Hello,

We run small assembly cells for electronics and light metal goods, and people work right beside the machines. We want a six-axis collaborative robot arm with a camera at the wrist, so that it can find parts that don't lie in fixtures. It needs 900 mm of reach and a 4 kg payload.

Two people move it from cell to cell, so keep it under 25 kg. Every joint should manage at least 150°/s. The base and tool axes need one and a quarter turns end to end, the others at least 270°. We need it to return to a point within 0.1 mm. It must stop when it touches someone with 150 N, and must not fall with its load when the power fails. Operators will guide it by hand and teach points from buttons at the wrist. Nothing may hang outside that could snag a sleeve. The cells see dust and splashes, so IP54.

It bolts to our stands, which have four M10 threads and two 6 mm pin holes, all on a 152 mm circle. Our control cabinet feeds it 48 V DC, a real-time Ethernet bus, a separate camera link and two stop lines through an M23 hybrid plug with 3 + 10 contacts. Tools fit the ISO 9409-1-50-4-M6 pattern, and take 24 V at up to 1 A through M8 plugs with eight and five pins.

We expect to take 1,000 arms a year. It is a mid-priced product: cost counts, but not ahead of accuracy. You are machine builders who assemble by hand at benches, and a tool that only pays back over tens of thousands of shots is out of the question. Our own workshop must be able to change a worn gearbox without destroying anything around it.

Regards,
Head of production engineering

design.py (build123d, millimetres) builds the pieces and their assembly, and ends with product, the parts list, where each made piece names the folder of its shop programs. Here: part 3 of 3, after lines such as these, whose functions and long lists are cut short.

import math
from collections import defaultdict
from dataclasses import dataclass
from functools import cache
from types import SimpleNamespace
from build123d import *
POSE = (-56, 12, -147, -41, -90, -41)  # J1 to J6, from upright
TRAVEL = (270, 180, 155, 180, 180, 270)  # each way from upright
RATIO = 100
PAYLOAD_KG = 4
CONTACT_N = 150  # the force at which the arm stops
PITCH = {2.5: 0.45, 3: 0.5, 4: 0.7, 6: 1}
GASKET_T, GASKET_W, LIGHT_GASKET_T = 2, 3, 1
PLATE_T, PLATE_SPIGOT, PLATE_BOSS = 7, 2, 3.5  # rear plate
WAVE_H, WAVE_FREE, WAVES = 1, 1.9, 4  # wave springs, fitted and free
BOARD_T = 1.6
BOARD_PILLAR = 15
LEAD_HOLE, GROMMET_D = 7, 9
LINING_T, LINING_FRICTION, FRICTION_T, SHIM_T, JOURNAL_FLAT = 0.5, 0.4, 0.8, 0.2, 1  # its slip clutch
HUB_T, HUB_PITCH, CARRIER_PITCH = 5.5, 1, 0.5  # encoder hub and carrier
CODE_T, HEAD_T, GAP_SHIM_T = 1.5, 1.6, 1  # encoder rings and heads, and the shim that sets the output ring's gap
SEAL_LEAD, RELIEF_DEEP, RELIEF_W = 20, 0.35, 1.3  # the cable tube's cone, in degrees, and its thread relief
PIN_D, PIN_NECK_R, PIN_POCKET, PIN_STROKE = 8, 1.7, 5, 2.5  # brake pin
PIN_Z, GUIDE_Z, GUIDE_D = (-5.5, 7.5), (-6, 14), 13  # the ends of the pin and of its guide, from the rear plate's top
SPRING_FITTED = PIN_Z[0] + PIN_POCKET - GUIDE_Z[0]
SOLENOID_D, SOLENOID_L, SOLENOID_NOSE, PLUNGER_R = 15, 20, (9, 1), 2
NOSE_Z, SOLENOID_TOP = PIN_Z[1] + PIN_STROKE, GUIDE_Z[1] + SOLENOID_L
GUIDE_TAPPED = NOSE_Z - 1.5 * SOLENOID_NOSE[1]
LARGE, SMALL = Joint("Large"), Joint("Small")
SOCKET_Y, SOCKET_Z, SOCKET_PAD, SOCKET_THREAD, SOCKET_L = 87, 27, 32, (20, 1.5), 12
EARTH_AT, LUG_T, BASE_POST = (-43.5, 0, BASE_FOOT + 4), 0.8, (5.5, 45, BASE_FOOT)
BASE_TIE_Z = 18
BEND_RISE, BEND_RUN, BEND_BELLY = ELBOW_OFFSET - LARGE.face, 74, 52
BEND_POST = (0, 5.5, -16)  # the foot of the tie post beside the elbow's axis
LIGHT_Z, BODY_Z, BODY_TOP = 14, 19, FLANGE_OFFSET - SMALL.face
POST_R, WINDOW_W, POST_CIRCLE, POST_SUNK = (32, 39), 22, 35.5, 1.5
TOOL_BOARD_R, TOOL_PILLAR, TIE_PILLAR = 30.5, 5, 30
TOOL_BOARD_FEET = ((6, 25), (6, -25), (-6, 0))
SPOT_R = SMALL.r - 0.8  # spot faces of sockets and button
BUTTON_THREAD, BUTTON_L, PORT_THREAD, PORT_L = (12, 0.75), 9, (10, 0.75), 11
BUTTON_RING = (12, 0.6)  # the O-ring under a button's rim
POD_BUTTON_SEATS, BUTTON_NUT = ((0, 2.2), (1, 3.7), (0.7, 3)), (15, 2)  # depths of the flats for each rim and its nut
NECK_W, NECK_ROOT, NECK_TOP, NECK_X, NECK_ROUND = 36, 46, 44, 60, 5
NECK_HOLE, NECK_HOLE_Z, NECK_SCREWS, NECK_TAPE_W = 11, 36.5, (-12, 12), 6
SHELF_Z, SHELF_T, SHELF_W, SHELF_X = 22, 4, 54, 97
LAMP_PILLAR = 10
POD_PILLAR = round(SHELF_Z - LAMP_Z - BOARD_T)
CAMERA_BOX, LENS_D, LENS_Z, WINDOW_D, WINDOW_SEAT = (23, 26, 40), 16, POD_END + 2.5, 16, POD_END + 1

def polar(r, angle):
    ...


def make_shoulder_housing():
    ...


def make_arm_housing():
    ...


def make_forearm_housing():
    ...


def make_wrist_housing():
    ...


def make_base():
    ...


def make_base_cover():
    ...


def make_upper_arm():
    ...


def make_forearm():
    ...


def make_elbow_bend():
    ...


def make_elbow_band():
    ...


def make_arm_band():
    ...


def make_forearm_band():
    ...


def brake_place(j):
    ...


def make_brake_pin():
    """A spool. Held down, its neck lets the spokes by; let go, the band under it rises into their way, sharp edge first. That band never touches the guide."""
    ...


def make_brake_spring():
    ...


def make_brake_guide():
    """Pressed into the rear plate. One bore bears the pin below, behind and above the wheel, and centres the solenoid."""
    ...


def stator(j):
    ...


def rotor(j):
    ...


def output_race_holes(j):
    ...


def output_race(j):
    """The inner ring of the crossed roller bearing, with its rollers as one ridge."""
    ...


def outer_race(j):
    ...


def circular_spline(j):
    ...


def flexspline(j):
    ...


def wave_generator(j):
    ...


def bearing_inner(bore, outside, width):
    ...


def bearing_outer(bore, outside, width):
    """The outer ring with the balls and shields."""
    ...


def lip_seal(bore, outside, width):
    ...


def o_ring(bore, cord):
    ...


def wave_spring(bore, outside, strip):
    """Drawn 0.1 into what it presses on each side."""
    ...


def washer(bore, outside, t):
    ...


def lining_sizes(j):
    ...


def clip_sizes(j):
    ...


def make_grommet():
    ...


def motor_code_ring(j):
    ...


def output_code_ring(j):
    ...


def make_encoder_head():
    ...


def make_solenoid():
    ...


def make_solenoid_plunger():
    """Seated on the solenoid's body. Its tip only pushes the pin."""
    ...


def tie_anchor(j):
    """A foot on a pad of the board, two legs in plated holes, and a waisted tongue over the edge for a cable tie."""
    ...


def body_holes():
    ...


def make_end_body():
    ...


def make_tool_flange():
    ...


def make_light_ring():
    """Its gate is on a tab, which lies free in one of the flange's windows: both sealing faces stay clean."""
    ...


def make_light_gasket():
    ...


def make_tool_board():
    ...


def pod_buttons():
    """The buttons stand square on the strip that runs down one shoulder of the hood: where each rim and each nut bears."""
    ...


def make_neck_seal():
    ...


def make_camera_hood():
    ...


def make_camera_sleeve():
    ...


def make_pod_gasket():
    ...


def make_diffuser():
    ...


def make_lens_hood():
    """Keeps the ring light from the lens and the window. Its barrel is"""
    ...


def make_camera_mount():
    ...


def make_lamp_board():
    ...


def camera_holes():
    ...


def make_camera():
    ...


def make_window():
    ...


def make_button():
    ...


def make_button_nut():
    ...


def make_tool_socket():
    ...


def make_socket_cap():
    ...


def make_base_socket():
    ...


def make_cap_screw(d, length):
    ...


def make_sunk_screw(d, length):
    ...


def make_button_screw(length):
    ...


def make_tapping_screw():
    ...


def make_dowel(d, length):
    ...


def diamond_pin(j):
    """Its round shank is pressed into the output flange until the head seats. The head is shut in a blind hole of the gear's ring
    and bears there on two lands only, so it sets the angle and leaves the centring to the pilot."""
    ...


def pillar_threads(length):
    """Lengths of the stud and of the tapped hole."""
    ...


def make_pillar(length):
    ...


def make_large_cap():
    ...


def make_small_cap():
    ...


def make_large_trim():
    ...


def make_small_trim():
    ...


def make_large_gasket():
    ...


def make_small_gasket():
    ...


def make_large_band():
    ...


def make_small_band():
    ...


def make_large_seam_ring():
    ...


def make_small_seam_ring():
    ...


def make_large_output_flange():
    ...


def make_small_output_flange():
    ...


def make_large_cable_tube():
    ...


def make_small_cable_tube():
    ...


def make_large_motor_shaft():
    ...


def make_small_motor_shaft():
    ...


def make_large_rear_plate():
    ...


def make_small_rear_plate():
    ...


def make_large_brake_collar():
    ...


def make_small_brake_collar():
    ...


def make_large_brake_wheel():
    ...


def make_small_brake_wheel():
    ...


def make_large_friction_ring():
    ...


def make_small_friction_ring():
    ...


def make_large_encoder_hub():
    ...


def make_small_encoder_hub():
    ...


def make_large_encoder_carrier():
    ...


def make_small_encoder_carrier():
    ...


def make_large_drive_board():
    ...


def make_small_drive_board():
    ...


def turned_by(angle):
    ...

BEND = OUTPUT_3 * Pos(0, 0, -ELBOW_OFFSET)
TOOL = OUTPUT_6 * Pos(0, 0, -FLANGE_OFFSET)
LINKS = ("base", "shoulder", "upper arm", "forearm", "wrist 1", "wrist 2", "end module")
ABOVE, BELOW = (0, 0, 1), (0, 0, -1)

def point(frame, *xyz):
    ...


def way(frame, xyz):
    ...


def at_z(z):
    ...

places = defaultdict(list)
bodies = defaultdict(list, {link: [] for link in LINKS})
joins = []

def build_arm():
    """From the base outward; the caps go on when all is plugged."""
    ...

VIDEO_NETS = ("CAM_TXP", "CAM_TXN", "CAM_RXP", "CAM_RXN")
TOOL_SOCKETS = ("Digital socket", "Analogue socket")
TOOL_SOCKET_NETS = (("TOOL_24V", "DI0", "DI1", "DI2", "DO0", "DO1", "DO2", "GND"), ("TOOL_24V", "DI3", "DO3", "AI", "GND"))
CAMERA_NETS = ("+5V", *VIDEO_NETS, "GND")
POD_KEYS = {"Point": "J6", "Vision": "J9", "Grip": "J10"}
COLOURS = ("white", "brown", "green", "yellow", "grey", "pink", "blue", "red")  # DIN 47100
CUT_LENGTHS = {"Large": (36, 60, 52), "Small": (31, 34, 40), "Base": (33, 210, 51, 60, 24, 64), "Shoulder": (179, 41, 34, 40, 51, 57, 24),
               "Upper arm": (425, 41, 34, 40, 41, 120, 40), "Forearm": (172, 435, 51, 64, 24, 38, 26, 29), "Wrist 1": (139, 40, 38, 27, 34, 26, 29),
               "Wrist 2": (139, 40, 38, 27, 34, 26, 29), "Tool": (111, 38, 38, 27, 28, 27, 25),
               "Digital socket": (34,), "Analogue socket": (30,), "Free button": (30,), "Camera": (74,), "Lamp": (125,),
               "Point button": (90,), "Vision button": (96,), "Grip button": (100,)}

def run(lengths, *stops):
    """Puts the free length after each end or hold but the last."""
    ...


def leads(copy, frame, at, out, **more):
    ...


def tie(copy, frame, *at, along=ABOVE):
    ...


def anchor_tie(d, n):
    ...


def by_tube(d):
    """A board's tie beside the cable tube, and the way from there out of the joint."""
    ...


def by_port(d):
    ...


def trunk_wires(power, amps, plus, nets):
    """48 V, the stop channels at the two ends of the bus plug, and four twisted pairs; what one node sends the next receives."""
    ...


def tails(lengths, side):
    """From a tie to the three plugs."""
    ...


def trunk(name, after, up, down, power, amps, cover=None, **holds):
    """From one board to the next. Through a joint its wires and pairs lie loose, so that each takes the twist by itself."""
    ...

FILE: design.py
def plugged_later(harness, **steps):
    """A harness that comes with its link: each side is tied and plugged after the step named for it."""
    for side, after in steps.items():
        for later in (*[harness["ends"][f"{side} {plug}"] for plug in ("power", "bus", "video")], harness["holds"][side]):
            later["after"] = after
    return harness


def chained(*trunks):
    """Plugs the camera's link of each trunk into that of the one before."""
    for before, following in zip(trunks, trunks[1:]):
        before["ends"]["down video"]["mates"] = f"{following['name']}.up video"
        following["ends"]["up video"]["mates"] = f"{before['name']}.down video"
    return trunks


def base_harness(d):
    """The socket's own leads: earthed and tied in the open base, drawn up through J1 as it goes on, and tied there with J1 at mid-travel.
    For J1's twist each 48 V pole is two thin wires, laid up as one in their solder cup."""
    down, lengths, here = by_tube(d), iter(CUT_LENGTHS["Base"]), Location()
    wires = [[net, f"socket.{k}", *rest] for k, (net, _, *rest) in enumerate(trunk_wires("AWG20", 5, down.plus, lambda sent, received: f"{received}A"), 1)]
    rise = [0, 0, BASE_TIE_Z + BASE_POST[1] - 10]
    return {"name": "Base", "after": d.earth,
            "ends": {"socket": leads(d.socket, here, (0, SOCKET_Y - SOCKET_L, SOCKET_Z), (0, -1, 0), pitch=1.2),
                     "down power": {"board": d.board, "ref": "J1"}, "down bus": {"board": d.board, "ref": "J3"}, "down video": down.video,
                     "earth": {"on": d.earth, "by": "ring M4", "at": list(EARTH_AT), "out": [*polar(1, 30), 0], "row": list(ABOVE), "after": d.earth}},
            "holds": {"post": tie(d.post, here, 0, BASE_POST[1], BASE_TIE_Z, along=(0, 1, 0)), "down": down.tie},
            "runs": [run(lengths, "socket", "post"), run(lengths, "post", rise, *down.way[::-1], "down"), *tails(lengths, "down"), run(lengths, "post", "earth")],
            "wires": [*wires[:2], *wires, ["PE", f"socket.{len(wires) + 1}", "earth.1", "AWG16 green-yellow PTFE"]]}


def drive_leads(d):
    j, (gauge, amps) = d.j, ("AWG18", 8) if d.j is LARGE else ("AWG22", 3.3)
    lengths, side, after = iter(CUT_LENGTHS[j.name]), d.frame * turned_by(j.lead_angle), d.pillars[-1]
    return [{"name": f"{d.name} motor", "after": after,
             "ends": {"motor": leads(d.stator, side, (j.stator_r - 3, 0, j.stack_z + j.stack_h + j.coil_h), ABOVE, row=way(side, (0, 1, 0))),
                      "drive": {"board": d.board, "ref": "J5", "fitted_in_place": True}},
             "holds": {"tie": anchor_tie(d, 2)},
             "runs": [{"via": run(lengths, "motor", point(side, j.lead_r + 1.6, 0, j.deck - 1), "tie"), "dressed": True, "cover": "sleeve"}, run(lengths, "tie", "drive")],
             "wires": [[phase, f"motor.{k}", f"drive.{k}", f"{gauge} {colour} PTFE", amps] for k, phase, colour in zip((1, 2, 3), "UVW", ("red", "white", "black"))]},
            {"name": f"{d.name} brake", "after": after,
             "ends": {"coil": leads(d.solenoid, d.frame * brake_place(j), (0, SOLENOID_D / 2, SOLENOID_TOP - 2), (0, 1, 0), row=way(d.frame * brake_place(j), (1, 0, 0))),
                      "drive": {"board": d.board, "ref": "J6"}},
             "runs": [run(lengths, "coil", "drive")],
             "wires": straight(("COIL", "BRAKE"), "coil", "drive", "AWG28", 0.17)}]


def straight(nets, first, second, gauge, amps, shift=0):
    return [[net, f"{first}.{k}", f"{second}.{k + shift}", f"{gauge} {colour} PTFE" + " twisted pair" * (net in VIDEO_NETS), amps]
            for k, (net, colour) in enumerate(zip(nets, COLOURS), 1)]


def end_leads(e):
    holes, sunk, at = body_holes(), at_z(SPOT_R - SMALL.r), lambda *xyz: point(TOOL, *xyz)
    neck = lambda y, z: [at(x, y, NECK_HOLE_Z + z) for x in (NECK_X, POST_CIRCLE)]

    def plugged(name, after, unit, ref, nets, gauge, amps, *points):
        return {"name": name, "after": after, "ends": {"unit": unit, "board": {"board": e.board, "ref": ref, "keyed": "label"}},
                "runs": [run(iter(CUT_LENGTHS[name]), "unit", *points, "board")], "wires": straight(nets, "unit", "board", gauge, amps)}

    in_body = f"@sealed {e.button}"
    return [*[plugged(name, in_body, leads(socket, TOOL * place * sunk, (0, 0, -PORT_L), BELOW, pitch=1), ref, nets, "AWG26", 1)
              for name, socket, place, ref, nets in zip(TOOL_SOCKETS, e.sockets, holes["ports"].places, ("J2", "J4"), TOOL_SOCKET_NETS)],
            plugged("Free button", in_body, leads(e.button, TOOL * holes["button"].places[0] * sunk, (0, 0, -BUTTON_L), BELOW), "J5", ("FREE", "GND"), "AWG28", 0.01),
            plugged("Camera", e.camera_screws[-1], {"on": e.camera, "by": "JST GH 6", "at": at(NECK_X + 8.5, 0, SHELF_Z), "out": way(TOOL, ABOVE), "row": way(TOOL, (0, 1, 0))},
                    "J7", CAMERA_NETS, "AWG28", 0.3, *neck(2, -1)),
            plugged("Lamp", e.neck_screws[-1], {"board": e.lamp, "ref": "J1", "after": e.lamp_pillars[-1]},
                    "J8", ("+24V", "LAMP"), "AWG28", 0.06, at(NECK_X + 3.5, 0, SHELF_Z), *neck(-2, -2)),
            *[plugged(f"{key} button", "@hood", leads(button, TOOL * place, (0, 0, -BUTTON_L), BELOW), ref, (key.upper(), "GND"), "AWG28", 0.01, *neck(y, 2))
              for (key, ref), button, place, y in zip(POD_KEYS.items(), e.buttons, pod_buttons().rims, (2.5, 0, -2.5))]]


def harnesses(drives, end):
    j1, j2, j3, j4, j5, j6 = drives
    elbow, post = by_tube(j3), TOOL * Pos(*TOOL_BOARD_FEET[2], LIGHT_Z + TOOL_PILLAR + BOARD_T)
    elbow.way += ["post", point(BEND, 22, 0, -18), point(BEND, BEND_RUN, 0, -15)]
    forearm = trunk("Forearm", j3.post, elbow, by_port(j4), "AWG16", 3.5, "braid", post=tie(j3.post, BEND, 0, 0, BEND_POST[2] + TIE_PILLAR - 6))
    tool = SimpleNamespace(board=end.board, power="J1", plus="+48V", video={"board": end.board, "ref": "J11"}, tie=tie(end.post, post, 4.5, 0, TIE_PILLAR - 6), way=[])
    return [*[harness for d in drives for harness in drive_leads(d)], *end_leads(end),
            *chained(plugged_later(base_harness(j1), down=j1.band),
                     trunk("Shoulder", j2.band, by_port(j1), by_tube(j2), "AWG16", 9),
                     trunk("Upper arm", j3.link_band, by_port(j2), by_port(j3), "AWG16", 6, "braid"),
                     plugged_later(forearm, up=j3.band, down=j4.link_band),
                     trunk("Wrist 1", j4.band, by_tube(j4), by_port(j5), "AWG20", 2.7),
                     trunk("Wrist 2", j5.band, by_tube(j5), by_port(j6), "AWG20", 1.8),
                     plugged_later(trunk("Tool", end.post, by_tube(j6), tool, "AWG22", 0.9), up=j6.band))]


# ================================================================ parts list
DARK, PALE, SILVER, WHITE = "#5b5c62", "#9a9ca3", "#b8bbc8", "#d3d5dc"
BAR = "aluminium 6061-T6"
CAST = "aluminium A356"  # heat-treated to T6
FOAM = "foam"  # closed-cell EPDM, self-adhesive where it is glued


def thread(male, d, pitch, start, stop):
    return {"male": male, "d": d, "pitch": pitch, "from": [0, 0, start], "to": [0, 0, stop]}


def tapped(h):
    return [{"male": False, "d": h.d, "pitch": h.pitch, "from": point(place, 0, 0, 0), "to": point(place, 0, 0, -h.depth)} for place in h.places]


def washer_grams(bore, outside, t, density=7.85):
    return round(math.pi / 4 * (outside ** 2 - bore ** 2) * t * density / 1000, 1)


def parts_list():
    pieces = {}

    def made(name, material, finish, **more):
        pieces[name] = {"folder": name.lower().replace(" ", "_"), "material": material, "finish": finish, **more}

    def bought(name, what, material, finish, grams, **more):
        pieces[name] = {"bought": what, "material": material, "finish": finish, "grams": grams, **more}

    for name in ("Shoulder housing", "Arm housing", "Forearm housing", "Wrist housing", "Upper arm", "Forearm"):
        made(name, CAST, f"{DARK} paint")
    made("Base", CAST, f"{SILVER} paint")
    made("Elbow bend", CAST, f"{PALE} paint")
    made("Base cover", "aluminium 5052-H32", "aluminium")
    for name in ("Large band", "Small band", "Arm band", "Elbow band", "Forearm band"):
        made(name, "rubber NBR", "black rubber")
    made("Brake pin", "alloy steel 42CrMo4", "blackened steel")
    made("Brake spring", "spring steel", "steel")
    made("Brake guide", "phosphor bronze", "bronze", threads=[thread(False, *SOLENOID_NOSE, GUIDE_Z[1], GUIDE_TAPPED)])
    made("End body", BAR, f"{WHITE} paint")
    made("Tool flange", BAR, "aluminium")
    made("Camera mount", BAR, f"{WHITE} paint")
    made("Light ring", "PC", "#cfe0f5 plastic")
    made("Light gasket", FOAM, "white plastic")
    made("Pod gasket", FOAM, "white plastic")
    made("Diffuser", "PC", "white plastic")
    made("Lens hood", BAR, "black anodised aluminium")
    made("Camera hood", "PC-ABS", f"{WHITE} plastic")
    made("Camera sleeve", "PC-ABS", f"{WHITE} plastic")
    made("Tool board", "FR4", "green plastic")
    made("Lamp board", "FR4", "white plastic")

    for j, front, rear in ((LARGE, ("6807-2Z", 27), ("6806-2Z", 24)), (SMALL, ("6705-2Z", 7), ("6804-2Z", 18))):
        size = j.name
        nut, carrier = (j.rear_bearing[0], HUB_PITCH), (j.tube_thread, CARRIER_PITCH)
        made(f"{size} cap", "PC-ABS", f"{DARK} plastic")
        made(f"{size} trim", "PC-ABS", "#c6c8cc plastic")
        made(f"{size} gasket", FOAM, "black rubber")
        for name in ("seam ring", "output flange", "rear plate"):
            made(f"{size} {name}", BAR, "aluminium")
        made(f"{size} cable tube", "steel C45", "steel", threads=[thread(True, *carrier, j.tube_top, j.stem_top + RELIEF_W)])
        made(f"{size} encoder carrier", BAR, "aluminium", threads=[thread(False, *carrier, j.carrier_top, j.thread_z)])
        made(f"{size} motor shaft", "alloy steel 42CrMo4", "steel", threads=[thread(True, *nut, j.shaft_top, j.nut_z - 1)])
        made(f"{size} encoder hub", BAR, "aluminium", threads=[thread(False, *nut, j.shaft_top, j.nut_z)])
        made(f"{size} brake collar", "phosphor bronze", "bronze")
        made(f"{size} brake wheel", "spring steel", "steel")
        made(f"{size} friction ring", "stainless steel 304", "stainless steel")
        made(f"{size} drive board", "FR4", "green plastic")

        motor = f"frameless brushless servo motor {2 * j.stator_r:g} mm, 48 V, {j.motor_nm} N m"
        bought(f"{size} stator", motor, "steel", "copper", j.grams["stator"])
        bought(f"{size} rotor", motor, "steel", "blackened steel", j.grams["rotor"])
        gear = f"strain wave reducer size {j.gear_size}, {RATIO}:1, hollow, with crossed roller bearing, O-ring groove and a seat for the inner seal"
        bought(f"{size} circular spline", gear, "ductile iron", "steel", j.grams["spline"])
        bought(f"{size} flexspline", gear, "steel", "steel", j.grams["cup"])
        bought(f"{size} wave generator", gear, "steel", "steel", j.grams["wave"])
        bought(f"{size} output bearing outer", gear, "steel", "blackened steel", j.grams["outer"])
        bought(f"{size} output bearing inner", gear, "steel", "steel", j.grams["inner"], threads=tapped(output_race_holes(j)[0]))
        for where, (number, grams) in (("front", front), ("rear", rear)):
            bought(f"{size} {where} bearing inner", f"ball bearing {number}", "steel", "steel", round(0.3 * grams))
            bought(f"{size} {where} bearing outer", f"ball bearing {number}", "steel", "steel", round(0.7 * grams))
        for where, sizes, source in (("shaft", j.shaft_seal, ""), ("tube", j.tube_seal, ""), ("output", j.output_seal, ", the gear maker's")):
            bought(f"{size} {where} seal", "rotary lip seal {}x{}x{} NBR".format(*sizes) + source, "rubber NBR", "black rubber", 3)
        for name, (bore, outside, t), force in (("preload", j.preload_spring, j.preload_n), ("clutch", j.clutch_spring, j.clutch_n)):
            bought(f"{size} {name} spring", f"wave spring washer {bore}x{outside}x{t}, {WAVES} waves, free height {WAVE_FREE}, {force} N at {WAVE_H}",
                   "spring steel", "blackened steel", washer_grams(bore, outside, t), flexible=True)
        bought(f"{size} clutch shim", "shim ring DIN 988 {}x{}x{}".format(*j.shim, SHIM_T), "steel", "steel", washer_grams(*j.shim, SHIM_T))
        bought(f"{size} encoder shim", "precision shim ring {}x{}x{}, from a graded set".format(*j.gap_shim), "steel", "steel", washer_grams(*j.gap_shim))
        for where, sizes in (("flange", j.flange_ring), ("gear", j.gear_ring)):
            pieces[f"{size} {where} O-ring"] = {"bought": "ORING {}x{}".format(*sizes), "material": "rubber NBR"}
        bought(f"{size} brake lining", "dry friction facing {}x{}x{}, friction {}".format(*lining_sizes(j), LINING_FRICTION), "epoxy", "#4a3f35 plastic",
               washer_grams(*lining_sizes(j), density=1.9))
        bought(f"{size} retaining ring", f"spiral retaining ring for a {j.rear_bearing[1]} bore, groove to DIN 472", "spring steel", "blackened steel", washer_grams(*clip_sizes(j)), flexible=True)
        bought(f"{size} diamond pin", f"diamond locating pin {j.pin_head_d}x{j.output_pin[1]}, hardened, large head, press-fit shank", "steel", "steel", washer_grams(0, *j.output_pin))
        bought(f"{size} tie anchor", f"through-hole cable tie anchor {round(j.tie_h + 3.3)} mm, tinned brass", "brass", "zinc steel", 0.3)
        for name, kind, (r0, r1) in (("motor", "incremental", j.motor_code), ("output", "19 bit absolute", j.output_code)):
            bought(f"{size} {name} encoder ring", f"magnetic {kind} encoder ring {2 * r0:g}x{2 * r1}", "steel", "black plastic", washer_grams(2 * r0, 2 * r1, CODE_T))

    solenoid = f"tubular push solenoid {SOLENOID_D} mm, 72 ohm, 4 N at {PIN_STROKE} mm stroke on 48 V for 0.2 s, 8 N seated on 2 W"
    bought("Brake solenoid", solenoid, "steel", "zinc steel", 22, threads=[thread(True, *SOLENOID_NOSE, GUIDE_Z[1], NOSE_Z)])
    bought("Solenoid plunger", solenoid, "steel", "steel", 3)
    bought("Encoder head", "magnetic off-axis encoder read head, SPI, 3.3 V", "epoxy", "black plastic", 0.2)
    for name, length in (*[(f"Pillar {n}", n) for n in (TOOL_PILLAR, LAMP_PILLAR, BOARD_PILLAR, SMALL.cap_pillar, LARGE.cap_pillar, POD_PILLAR)], ("Tie post", TIE_PILLAR)):
        (stud, hole), metal = pillar_threads(length), ("steel", "zinc steel") if length in (LAMP_PILLAR, POD_PILLAR) else ("brass", "brass")  # the pod's take its knocks
        bought(name, f"hexagon pillar M3x{length}, male-female", *metal, round(0.21 * length, 1),
               threads=[thread(True, 3, PITCH[3], 0, -stud), thread(False, 3, PITCH[3], length, length - hole)])
    bought("Camera", "5 MP autofocus network camera module, 100BASE-TX with its own transformer, 5 V 1.5 W", "aluminium", "black plastic", 45, threads=tapped(camera_holes()))
    bought("Camera window", f"glass window {WINDOW_D}x1", "glass", "clear", 0.7)
    bought("Button", "sealed push button 12 mm, IP65, 24 V 0.1 A, with leads", "stainless steel", "stainless steel", 5, threads=[thread(True, *BUTTON_THREAD, 0, -BUTTON_L)])
    pieces["Button O-ring"] = {"bought": "ORING {}x{}".format(*BUTTON_RING), "material": "rubber NBR"}
    bought("Button nut", "slotted ring nut M{}x{}".format(*BUTTON_THREAD), "brass", "chrome", 1, threads=[thread(False, *BUTTON_THREAD, 0, -BUTTON_NUT[1])])
    bought("Neck seal", f"self-adhesive closed-cell EPDM foam tape {NECK_TAPE_W}x{GASKET_T}", FOAM, f"{WHITE} plastic", 0.2)
    bought("Grommet", f"sleeve grommet {LEAD_HOLE}x{GROMMET_D}x{PLATE_T}", "silicone", "black rubber", 0.3)
    bought("Sealing screw M3x8", "button head sealing screw M3x8, O-ring under the head", "steel", "blackened steel", 0.7, threads=[thread(True, 3, PITCH[3], 0, -8)])
    for name, nets in zip(TOOL_SOCKETS, TOOL_SOCKET_NETS):
        bought(name, f"sealed M8 panel socket, {len(nets)} pins, 30 V 1.5 A, with leads", "brass", "chrome", 6,
               threads=[thread(True, *PORT_THREAD, 0, -PORT_L), thread(False, 8, 1, 1, -4)])
    bought("Socket cap", "M8 sealing cap", "PA6", "black plastic", 1, threads=[thread(True, 8, 1, 0, -4)])
    bought("Base socket", "sealed M23 hybrid panel connector, 3 + 10 pins, 60 V 20 A, the cable's screen on its shell, with leads", "brass", "chrome", 55, threads=[thread(True, *SOCKET_THREAD, 0, -SOCKET_L)])

    standards = {"Screw": "ISO4762", "Sunk screw": "ISO10642", "Button screw": "ISO7380", "Dowel": "ISO2338"}
    for name in places:
        kind, _, size = name.rpartition(" ")
        if kind in standards:
            pieces[name] = {"bought": f"{standards[kind]} {size}"}
    pieces["Earth screw"] = {"bought": "ISO4762 M4x6"}
    pieces["Tapping screw"] = {"bought": "TAPPING 2.9x13"}
    return pieces


def placed(name, piece):
    return [place * piece for place in places[name]]


if __name__ == "__main__":
    drives, end, order = build_arm()
    assembly = Compound(children=[
        *placed("Base", make_base()),  # Base

        *placed("Base cover", make_base_cover()),  # Base cover
        *placed("Shoulder housing", make_shoulder_housing()),  # Shoulder housing
        *placed("Arm housing", make_arm_housing()),  # Arm housing
        *placed("Upper arm", make_upper_arm()),  # Upper arm
        *placed("Elbow bend", make_elbow_bend()),  # Elbow bend
        *placed("Forearm", make_forearm()),  # Forearm
        *placed("Forearm housing", make_forearm_housing()),  # Forearm housing
        *placed("Wrist housing", make_wrist_housing()),  # Wrist housing
        *placed("Arm band", make_arm_band()),  # Arm band
        *placed("Elbow band", make_elbow_band()),  # Elbow band
        *placed("Forearm band", make_forearm_band()),  # Forearm band
        *placed("Large cap", make_large_cap()),  # Large cap
        *placed("Large trim", make_large_trim()),  # Large trim
        *placed("Large gasket", make_large_gasket()),  # Large gasket
        *placed("Large band", make_large_band()),  # Large band
        *placed("Large seam ring", make_large_seam_ring()),  # Large seam ring
        *placed("Large output flange", make_large_output_flange()),  # Large output flange
        *placed("Large cable tube", make_large_cable_tube()),  # Large cable tube
        *placed("Large motor shaft", make_large_motor_shaft()),  # Large motor shaft
        *placed("Large rear plate", make_large_rear_plate()),  # Large rear plate
        *placed("Large brake collar", make_large_brake_collar()),  # Large brake collar
        *placed("Large brake wheel", make_large_brake_wheel()),  # Large brake wheel
        *placed("Large friction ring", make_large_friction_ring()),  # Large friction ring
        *placed("Large encoder hub", make_large_encoder_hub()),  # Large encoder hub
        *placed("Large drive board", make_large_drive_board()),  # Large drive board
        *placed("Large stator", stator(LARGE)),  # Large stator
        *placed("Large rotor", rotor(LARGE)),  # Large rotor
        *placed("Large circular spline", circular_spline(LARGE)),  # Large circular spline
        *placed("Large flexspline", flexspline(LARGE)),  # Large flexspline
        *placed("Large wave generator", wave_generator(LARGE)),  # Large wave generator
        *placed("Large output bearing outer", outer_race(LARGE)),  # Large output bearing outer
        *placed("Large output bearing inner", output_race(LARGE)),  # Large output bearing inner
        *placed("Large front bearing inner", bearing_inner(*LARGE.front_bearing)),  # Large front bearing inner
        *placed("Large front bearing outer", bearing_outer(*LARGE.front_bearing)),  # Large front bearing outer
        *placed("Large rear bearing inner", bearing_inner(*LARGE.rear_bearing)),  # Large rear bearing inner
        *placed("Large rear bearing outer", bearing_outer(*LARGE.rear_bearing)),  # Large rear bearing outer
        *placed("Large shaft seal", lip_seal(*LARGE.shaft_seal)),  # Large shaft seal
        *placed("Large output seal", lip_seal(*LARGE.output_seal)),  # Large output seal
        *placed("Large preload spring", wave_spring(*LARGE.preload_spring)),  # Large preload spring
        *placed("Large clutch spring", wave_spring(*LARGE.clutch_spring)),  # Large clutch spring
        *placed("Large clutch shim", washer(*LARGE.shim, SHIM_T)),  # Large clutch shim
        *placed("Large brake lining", washer(*lining_sizes(LARGE))),  # Large brake lining
        *placed("Large retaining ring", washer(*clip_sizes(LARGE))),  # Large retaining ring
        *placed("Large tube seal", lip_seal(*LARGE.tube_seal)),  # Large tube seal
        *placed("Large flange O-ring", o_ring(*LARGE.flange_ring)),  # Large flange O-ring
        *placed("Large gear O-ring", o_ring(*LARGE.gear_ring)),  # Large gear O-ring
        *placed("Large encoder shim", washer(*LARGE.gap_shim)),  # Large encoder shim
        *placed("Large encoder carrier", make_large_encoder_carrier()),  # Large encoder carrier
        *placed("Large motor encoder ring", motor_code_ring(LARGE)),  # Large motor encoder ring
        *placed("Large output encoder ring", output_code_ring(LARGE)),  # Large output encoder ring
        *placed("Small cap", make_small_cap()),  # Small cap
        *placed("Small trim", make_small_trim()),  # Small trim
        *placed("Small gasket", make_small_gasket()),  # Small gasket
        *placed("Small band", make_small_band()),  # Small band
        *placed("Small seam ring", make_small_seam_ring()),  # Small seam ring
        *placed("Small output flange", make_small_output_flange()),  # Small output flange
        *placed("Small cable tube", make_small_cable_tube()),  # Small cable tube
        *placed("Small motor shaft", make_small_motor_shaft()),  # Small motor shaft
        *placed("Small rear plate", make_small_rear_plate()),  # Small rear plate
        *placed("Small brake collar", make_small_brake_collar()),  # Small brake collar
        *placed("Small brake wheel", make_small_brake_wheel()),  # Small brake wheel
        *placed("Small friction ring", make_small_friction_ring()),  # Small friction ring
        *placed("Small encoder hub", make_small_encoder_hub()),  # Small encoder hub
        *placed("Small drive board", make_small_drive_board()),  # Small drive board
        *placed("Small stator", stator(SMALL)),  # Small stator
        *placed("Small rotor", rotor(SMALL)),  # Small rotor
        *placed("Small circular spline", circular_spline(SMALL)),  # Small circular spline
        *placed("Small flexspline", flexspline(SMALL)),  # Small flexspline
        *placed("Small wave generator", wave_generator(SMALL)),  # Small wave generator
        *placed("Small output bearing outer", outer_race(SMALL)),  # Small output bearing outer
        *placed("Small output bearing inner", output_race(SMALL)),  # Small output bearing inner
        *placed("Small front bearing inner", bearing_inner(*SMALL.front_bearing)),  # Small front bearing inner
        *placed("Small front bearing outer", bearing_outer(*SMALL.front_bearing)),  # Small front bearing outer
        *placed("Small rear bearing inner", bearing_inner(*SMALL.rear_bearing)),  # Small rear bearing inner
        *placed("Small rear bearing outer", bearing_outer(*SMALL.rear_bearing)),  # Small rear bearing outer
        *placed("Small shaft seal", lip_seal(*SMALL.shaft_seal)),  # Small shaft seal
        *placed("Small output seal", lip_seal(*SMALL.output_seal)),  # Small output seal
        *placed("Small preload spring", wave_spring(*SMALL.preload_spring)),  # Small preload spring
        *placed("Small clutch spring", wave_spring(*SMALL.clutch_spring)),  # Small clutch spring
        *placed("Small clutch shim", washer(*SMALL.shim, SHIM_T)),  # Small clutch shim
        *placed("Small brake lining", washer(*lining_sizes(SMALL))),  # Small brake lining
        *placed("Small retaining ring", washer(*clip_sizes(SMALL))),  # Small retaining ring
        *placed("Small tube seal", lip_seal(*SMALL.tube_seal)),  # Small tube seal
        *placed("Small flange O-ring", o_ring(*SMALL.flange_ring)),  # Small flange O-ring
        *placed("Small gear O-ring", o_ring(*SMALL.gear_ring)),  # Small gear O-ring
        *placed("Small encoder shim", washer(*SMALL.gap_shim)),  # Small encoder shim
        *placed("Small encoder carrier", make_small_encoder_carrier()),  # Small encoder carrier
        *placed("Small motor encoder ring", motor_code_ring(SMALL)),  # Small motor encoder ring
        *placed("Small output encoder ring", output_code_ring(SMALL)),  # Small output encoder ring
        *placed("Brake pin", make_brake_pin()),  # Brake pin
        *placed("Brake spring", make_brake_spring()),  # Brake spring
        *placed("Brake guide", make_brake_guide()),  # Brake guide
        *placed("Solenoid plunger", make_solenoid_plunger()),  # Solenoid plunger
        *placed("Encoder head", make_encoder_head()),  # Encoder head
        *placed("Large tie anchor", tie_anchor(LARGE)),  # Large tie anchor
        *placed("Small tie anchor", tie_anchor(SMALL)),  # Small tie anchor
        *placed("Grommet", make_grommet()),  # Grommet
        *placed("End body", make_end_body()),  # End body
        *placed("Tool flange", make_tool_flange()),  # Tool flange
        *placed("Light ring", make_light_ring()),  # Light ring
        *placed("Light gasket", make_light_gasket()),  # Light gasket
        *placed("Tool board", make_tool_board()),  # Tool board
        *placed("Camera mount", make_camera_mount()),  # Camera mount
        *placed("Camera hood", make_camera_hood()),  # Camera hood
        *placed("Camera sleeve", make_camera_sleeve()),  # Camera sleeve
        *placed("Pod gasket", make_pod_gasket()),  # Pod gasket
        *placed("Neck seal", make_neck_seal()),  # Neck seal
        *placed("Diffuser", make_diffuser()),  # Diffuser
        *placed("Lens hood", make_lens_hood()),  # Lens hood
        *placed("Lamp board", make_lamp_board()),  # Lamp board
        *placed("Camera", make_camera()),  # Camera
        *placed("Button", make_button()),  # Button
        *placed("Button O-ring", o_ring(*BUTTON_RING)),  # Button O-ring
        *placed("Button nut", make_button_nut()),  # Button nut
        *placed("Digital socket", make_tool_socket()),  # Digital socket
        *placed("Analogue socket", make_tool_socket()),  # Analogue socket
        *placed("Socket cap", make_socket_cap()),  # Socket cap
        *placed("Base socket", make_base_socket()),  # Base socket
        *placed("Tapping screw", make_tapping_screw()),  # Tapping screw
        *placed("Brake solenoid", make_solenoid()),  # Brake solenoid
        *placed("Camera window", make_window()),  # Camera window
        *placed("Tie post", make_pillar(TIE_PILLAR)),  # Tie post
        *placed("Pillar 5", make_pillar(5)),  # Pillar 5
        *placed("Pillar 10", make_pillar(10)),  # Pillar 10
        *placed("Pillar 15", make_pillar(15)),  # Pillar 15
        *placed("Pillar 20", make_pillar(20)),  # Pillar 20
        *placed("Pillar 25", make_pillar(25)),  # Pillar 25
        *placed("Pillar 55", make_pillar(55)),  # Pillar 55
        *placed("Screw M2.5x8", make_cap_screw(2.5, 8)),  # Screw M2.5x8
        *placed("Screw M3x5", make_cap_screw(3, 5)),  # Screw M3x5
        *placed("Screw M3x10", make_cap_screw(3, 10)),  # Screw M3x10
        *placed("Screw M3x16", make_cap_screw(3, 16)),  # Screw M3x16
        *placed("Screw M4x10", make_cap_screw(4, 10)),  # Screw M4x10
        *placed("Screw M4x16", make_cap_screw(4, 16)),  # Screw M4x16
        *placed("Screw M4x25", make_cap_screw(4, 25)),  # Screw M4x25
        *placed("Screw M6x16", make_cap_screw(6, 16)),  # Screw M6x16
        *placed("Earth screw", make_cap_screw(4, 6)),  # Earth screw
        *placed("Sunk screw M3x8", make_sunk_screw(3, 8)),  # Sunk screw M3x8
        *placed("Sunk screw M4x12", make_sunk_screw(4, 12)),  # Sunk screw M4x12
        *placed("Button screw M3x8", make_button_screw(8)),  # Button screw M3x8
        *placed("Sealing screw M3x8", make_button_screw(8)),  # Sealing screw M3x8
        *placed("Dowel 3x8", make_dowel(3, 8)),  # Dowel 3x8
        *placed("Large diamond pin", diamond_pin(LARGE)),  # Large diamond pin
        *placed("Small diamond pin", diamond_pin(SMALL)),  # Small diamond pin
    ])

    def about(d):
        return {"at": point(d.frame, 0, 0, 0), "axis": way(d.frame, ABOVE)}

    def on_pin(d, z):
        return point(d.frame * brake_place(d.j), 0, 0, z)

    def go_to(*angles, seconds):
        return {"move": {d.name: angle - drawn for d, angle, drawn in zip(drives, angles, POSE)}, "seconds": seconds}

    product = {
        "name": "Six-axis collaborative robot arm with wrist camera",
        "yearly": 1000,
        "pieces": parts_list(),
        "bodies": dict(bodies),
        "joins": joins,
        "joints": [
            *[{"name": d.name, "type": "hinge", "on": LINKS[n], "moves": LINKS[n + 1], **about(d), "range": [-TRAVEL[n] - POSE[n], TRAVEL[n] - POSE[n]]}
              for n, d in enumerate(drives)],
            *[{"name": d.motor, "type": "hinge", "on": d.case, "moves": d.motor, **about(d)} for d in drives],
            *[{"name": body, "type": "slide", "on": d.case, "moves": body, "at": on_pin(d, 0), "axis": way(d.frame, ABOVE), "range": [0, PIN_STROKE]}
              for d in drives for body in (d.armature, d.brake)]],
        "followers": [{"joint": d.brake, "between": [d.pin, d.plunger], "toward": 1} for d in drives],
        "stops": [{"joint": joint, "at": at, "between": [copy, d.solenoid]} for d in drives for joint, at, copy in ((d.armature, 0, d.plunger), (d.brake, PIN_STROKE, d.pin))],
        "springs": [{"copy": d.spring, "from": [d.case, on_pin(d, GUIDE_Z[0])], "to": [d.brake, on_pin(d, GUIDE_Z[0] + SPRING_FITTED)]} for d in drives],
        # The flexspline turns against the motor. J1 and J2 move their housings, so there the sign is the other.
        "couples": [{"follows": d.motor, "drive": d.name, "ratio": RATIO if n < 2 else -RATIO, "between": [d.wave, d.cup], "unit": True} for n, d in enumerate(drives)],
        "drives": [{"joint": d.name, "by": [d.stator, d.rotor], "rated": d.j.rated_nm, "peak": d.j.peak_nm, "speed": d.j.speed, "brake": True} for d in drives],
        "tools": [{"on": end.flange, "at": point(TOOL, 0, 0, 0), "payload_kg": PAYLOAD_KG}],
        # Rails: 48 V, 10 A (27 A for seconds) from the control box, through the base socket and on from board to board.
        #   The box holds this rail's 10 A time-lag fuse, its contactors and the shunt for braking energy. The wire is twin AWG20 through J1, then AWG16 as far as J4.
        #   Each wrist board has a 5 A time-lag fuse (F2) at its inlet, for itself and for the thinner wire that goes on from it.
        #   On each drive board: 12 V, 1 A (U5) for the gate driver and the brake; 3.3 V, 2 A (U6) for logic and encoders.
        #   On the tool board, behind a 2 A fuse: 24 V (U5) for light ring and lamp; 5 V, 2 A (U7) for the camera; 3.3 V (U6).
        #   The tool's own 24 V is switched, and cut at 1.6 A, by U8; its four outputs (U4) are proof against shorts.
        # Each motor: the three half bridges of its drive board, socket J5, harness "Jn motor".
        # Each brake: socket J6, "Jn brake". It is held open from 12 V (D3), at its rated 2 W. To pull it in, Q3 gives it 48 V for 0.1 s (0.2 at most),
        #   timed by a capacitor; if Q3 stays on, its 0.67 A opens the 250 mA time-lag fuse F1 within seconds.
        # The encoders of a joint: read heads U8 (motor), U9 and U10 (output) under its board, on SPI. Contact force is worked out from the phase shunts.
        #   J1 and J6 go past one turn: the control box and the drive each keep the count of turns, and the arm starts only if they and the ring agree.
        # Stop: the control box's two channels run through every board. STO1 shuts off the gate driver and the coil's switch Q2 (U7); STO2 blocks the three
        #   low-side inputs and the coil's switch Q1 (U11). Q1 and Q2 lie in series, so either channel alone takes the torque away and drops the brake.
        #   At each start the drive tries Q1 and Q2 singly by the coil's voltage, and the pin by turning the motor against it.
        # Data: two twisted pairs of EtherCAT from board to board; two of the camera's Ethernet, which pass the drives by inline plugs.
        #   Both leave the arm through transformers: T1 on the large drive board's inlet, with chokes and clamp diodes (U12), and the camera's own.
        # Tool board: sockets J2 and J4, free-drive button J5, pod buttons J6, J9 and J10, camera J7 and J11, lamp J8. The earth wire ends on the base's own screw.
        #   Only the four buttons share a plug, and they share its pin-out too.
        "harnesses": harnesses(drives, end),
        "order": order,
        "show": [
            go_to(-56, 0, -100, -10, -90, 0, seconds=1),  # look at the work
            go_to(-56, -28, -112, -50, -90, 45, seconds=0.9),  # pick
            go_to(-10, 5, -80, 15, -90, 45, seconds=0.9),  # lift
            go_to(60, 10, 20, 60, -20, 170, seconds=1.4),  # swing over
            go_to(110, -25, -105, -40, -90, 90, seconds=1.5),  # place
            go_to(*POSE, seconds=1.6)],
        "stands": False,
        "mounted": ["Base-1"],
        "spec": {"grams": 22600, "volts": 48, "watts": 220, "ip": 54, "mates": [[end.flange, "PCD 50"]],
                 "loads": [{"on": end.flange, "newtons": CONTACT_N, "way": way(TOOL, BELOW), "at": point(TOOL, 0, 0, 0)}]},
    }
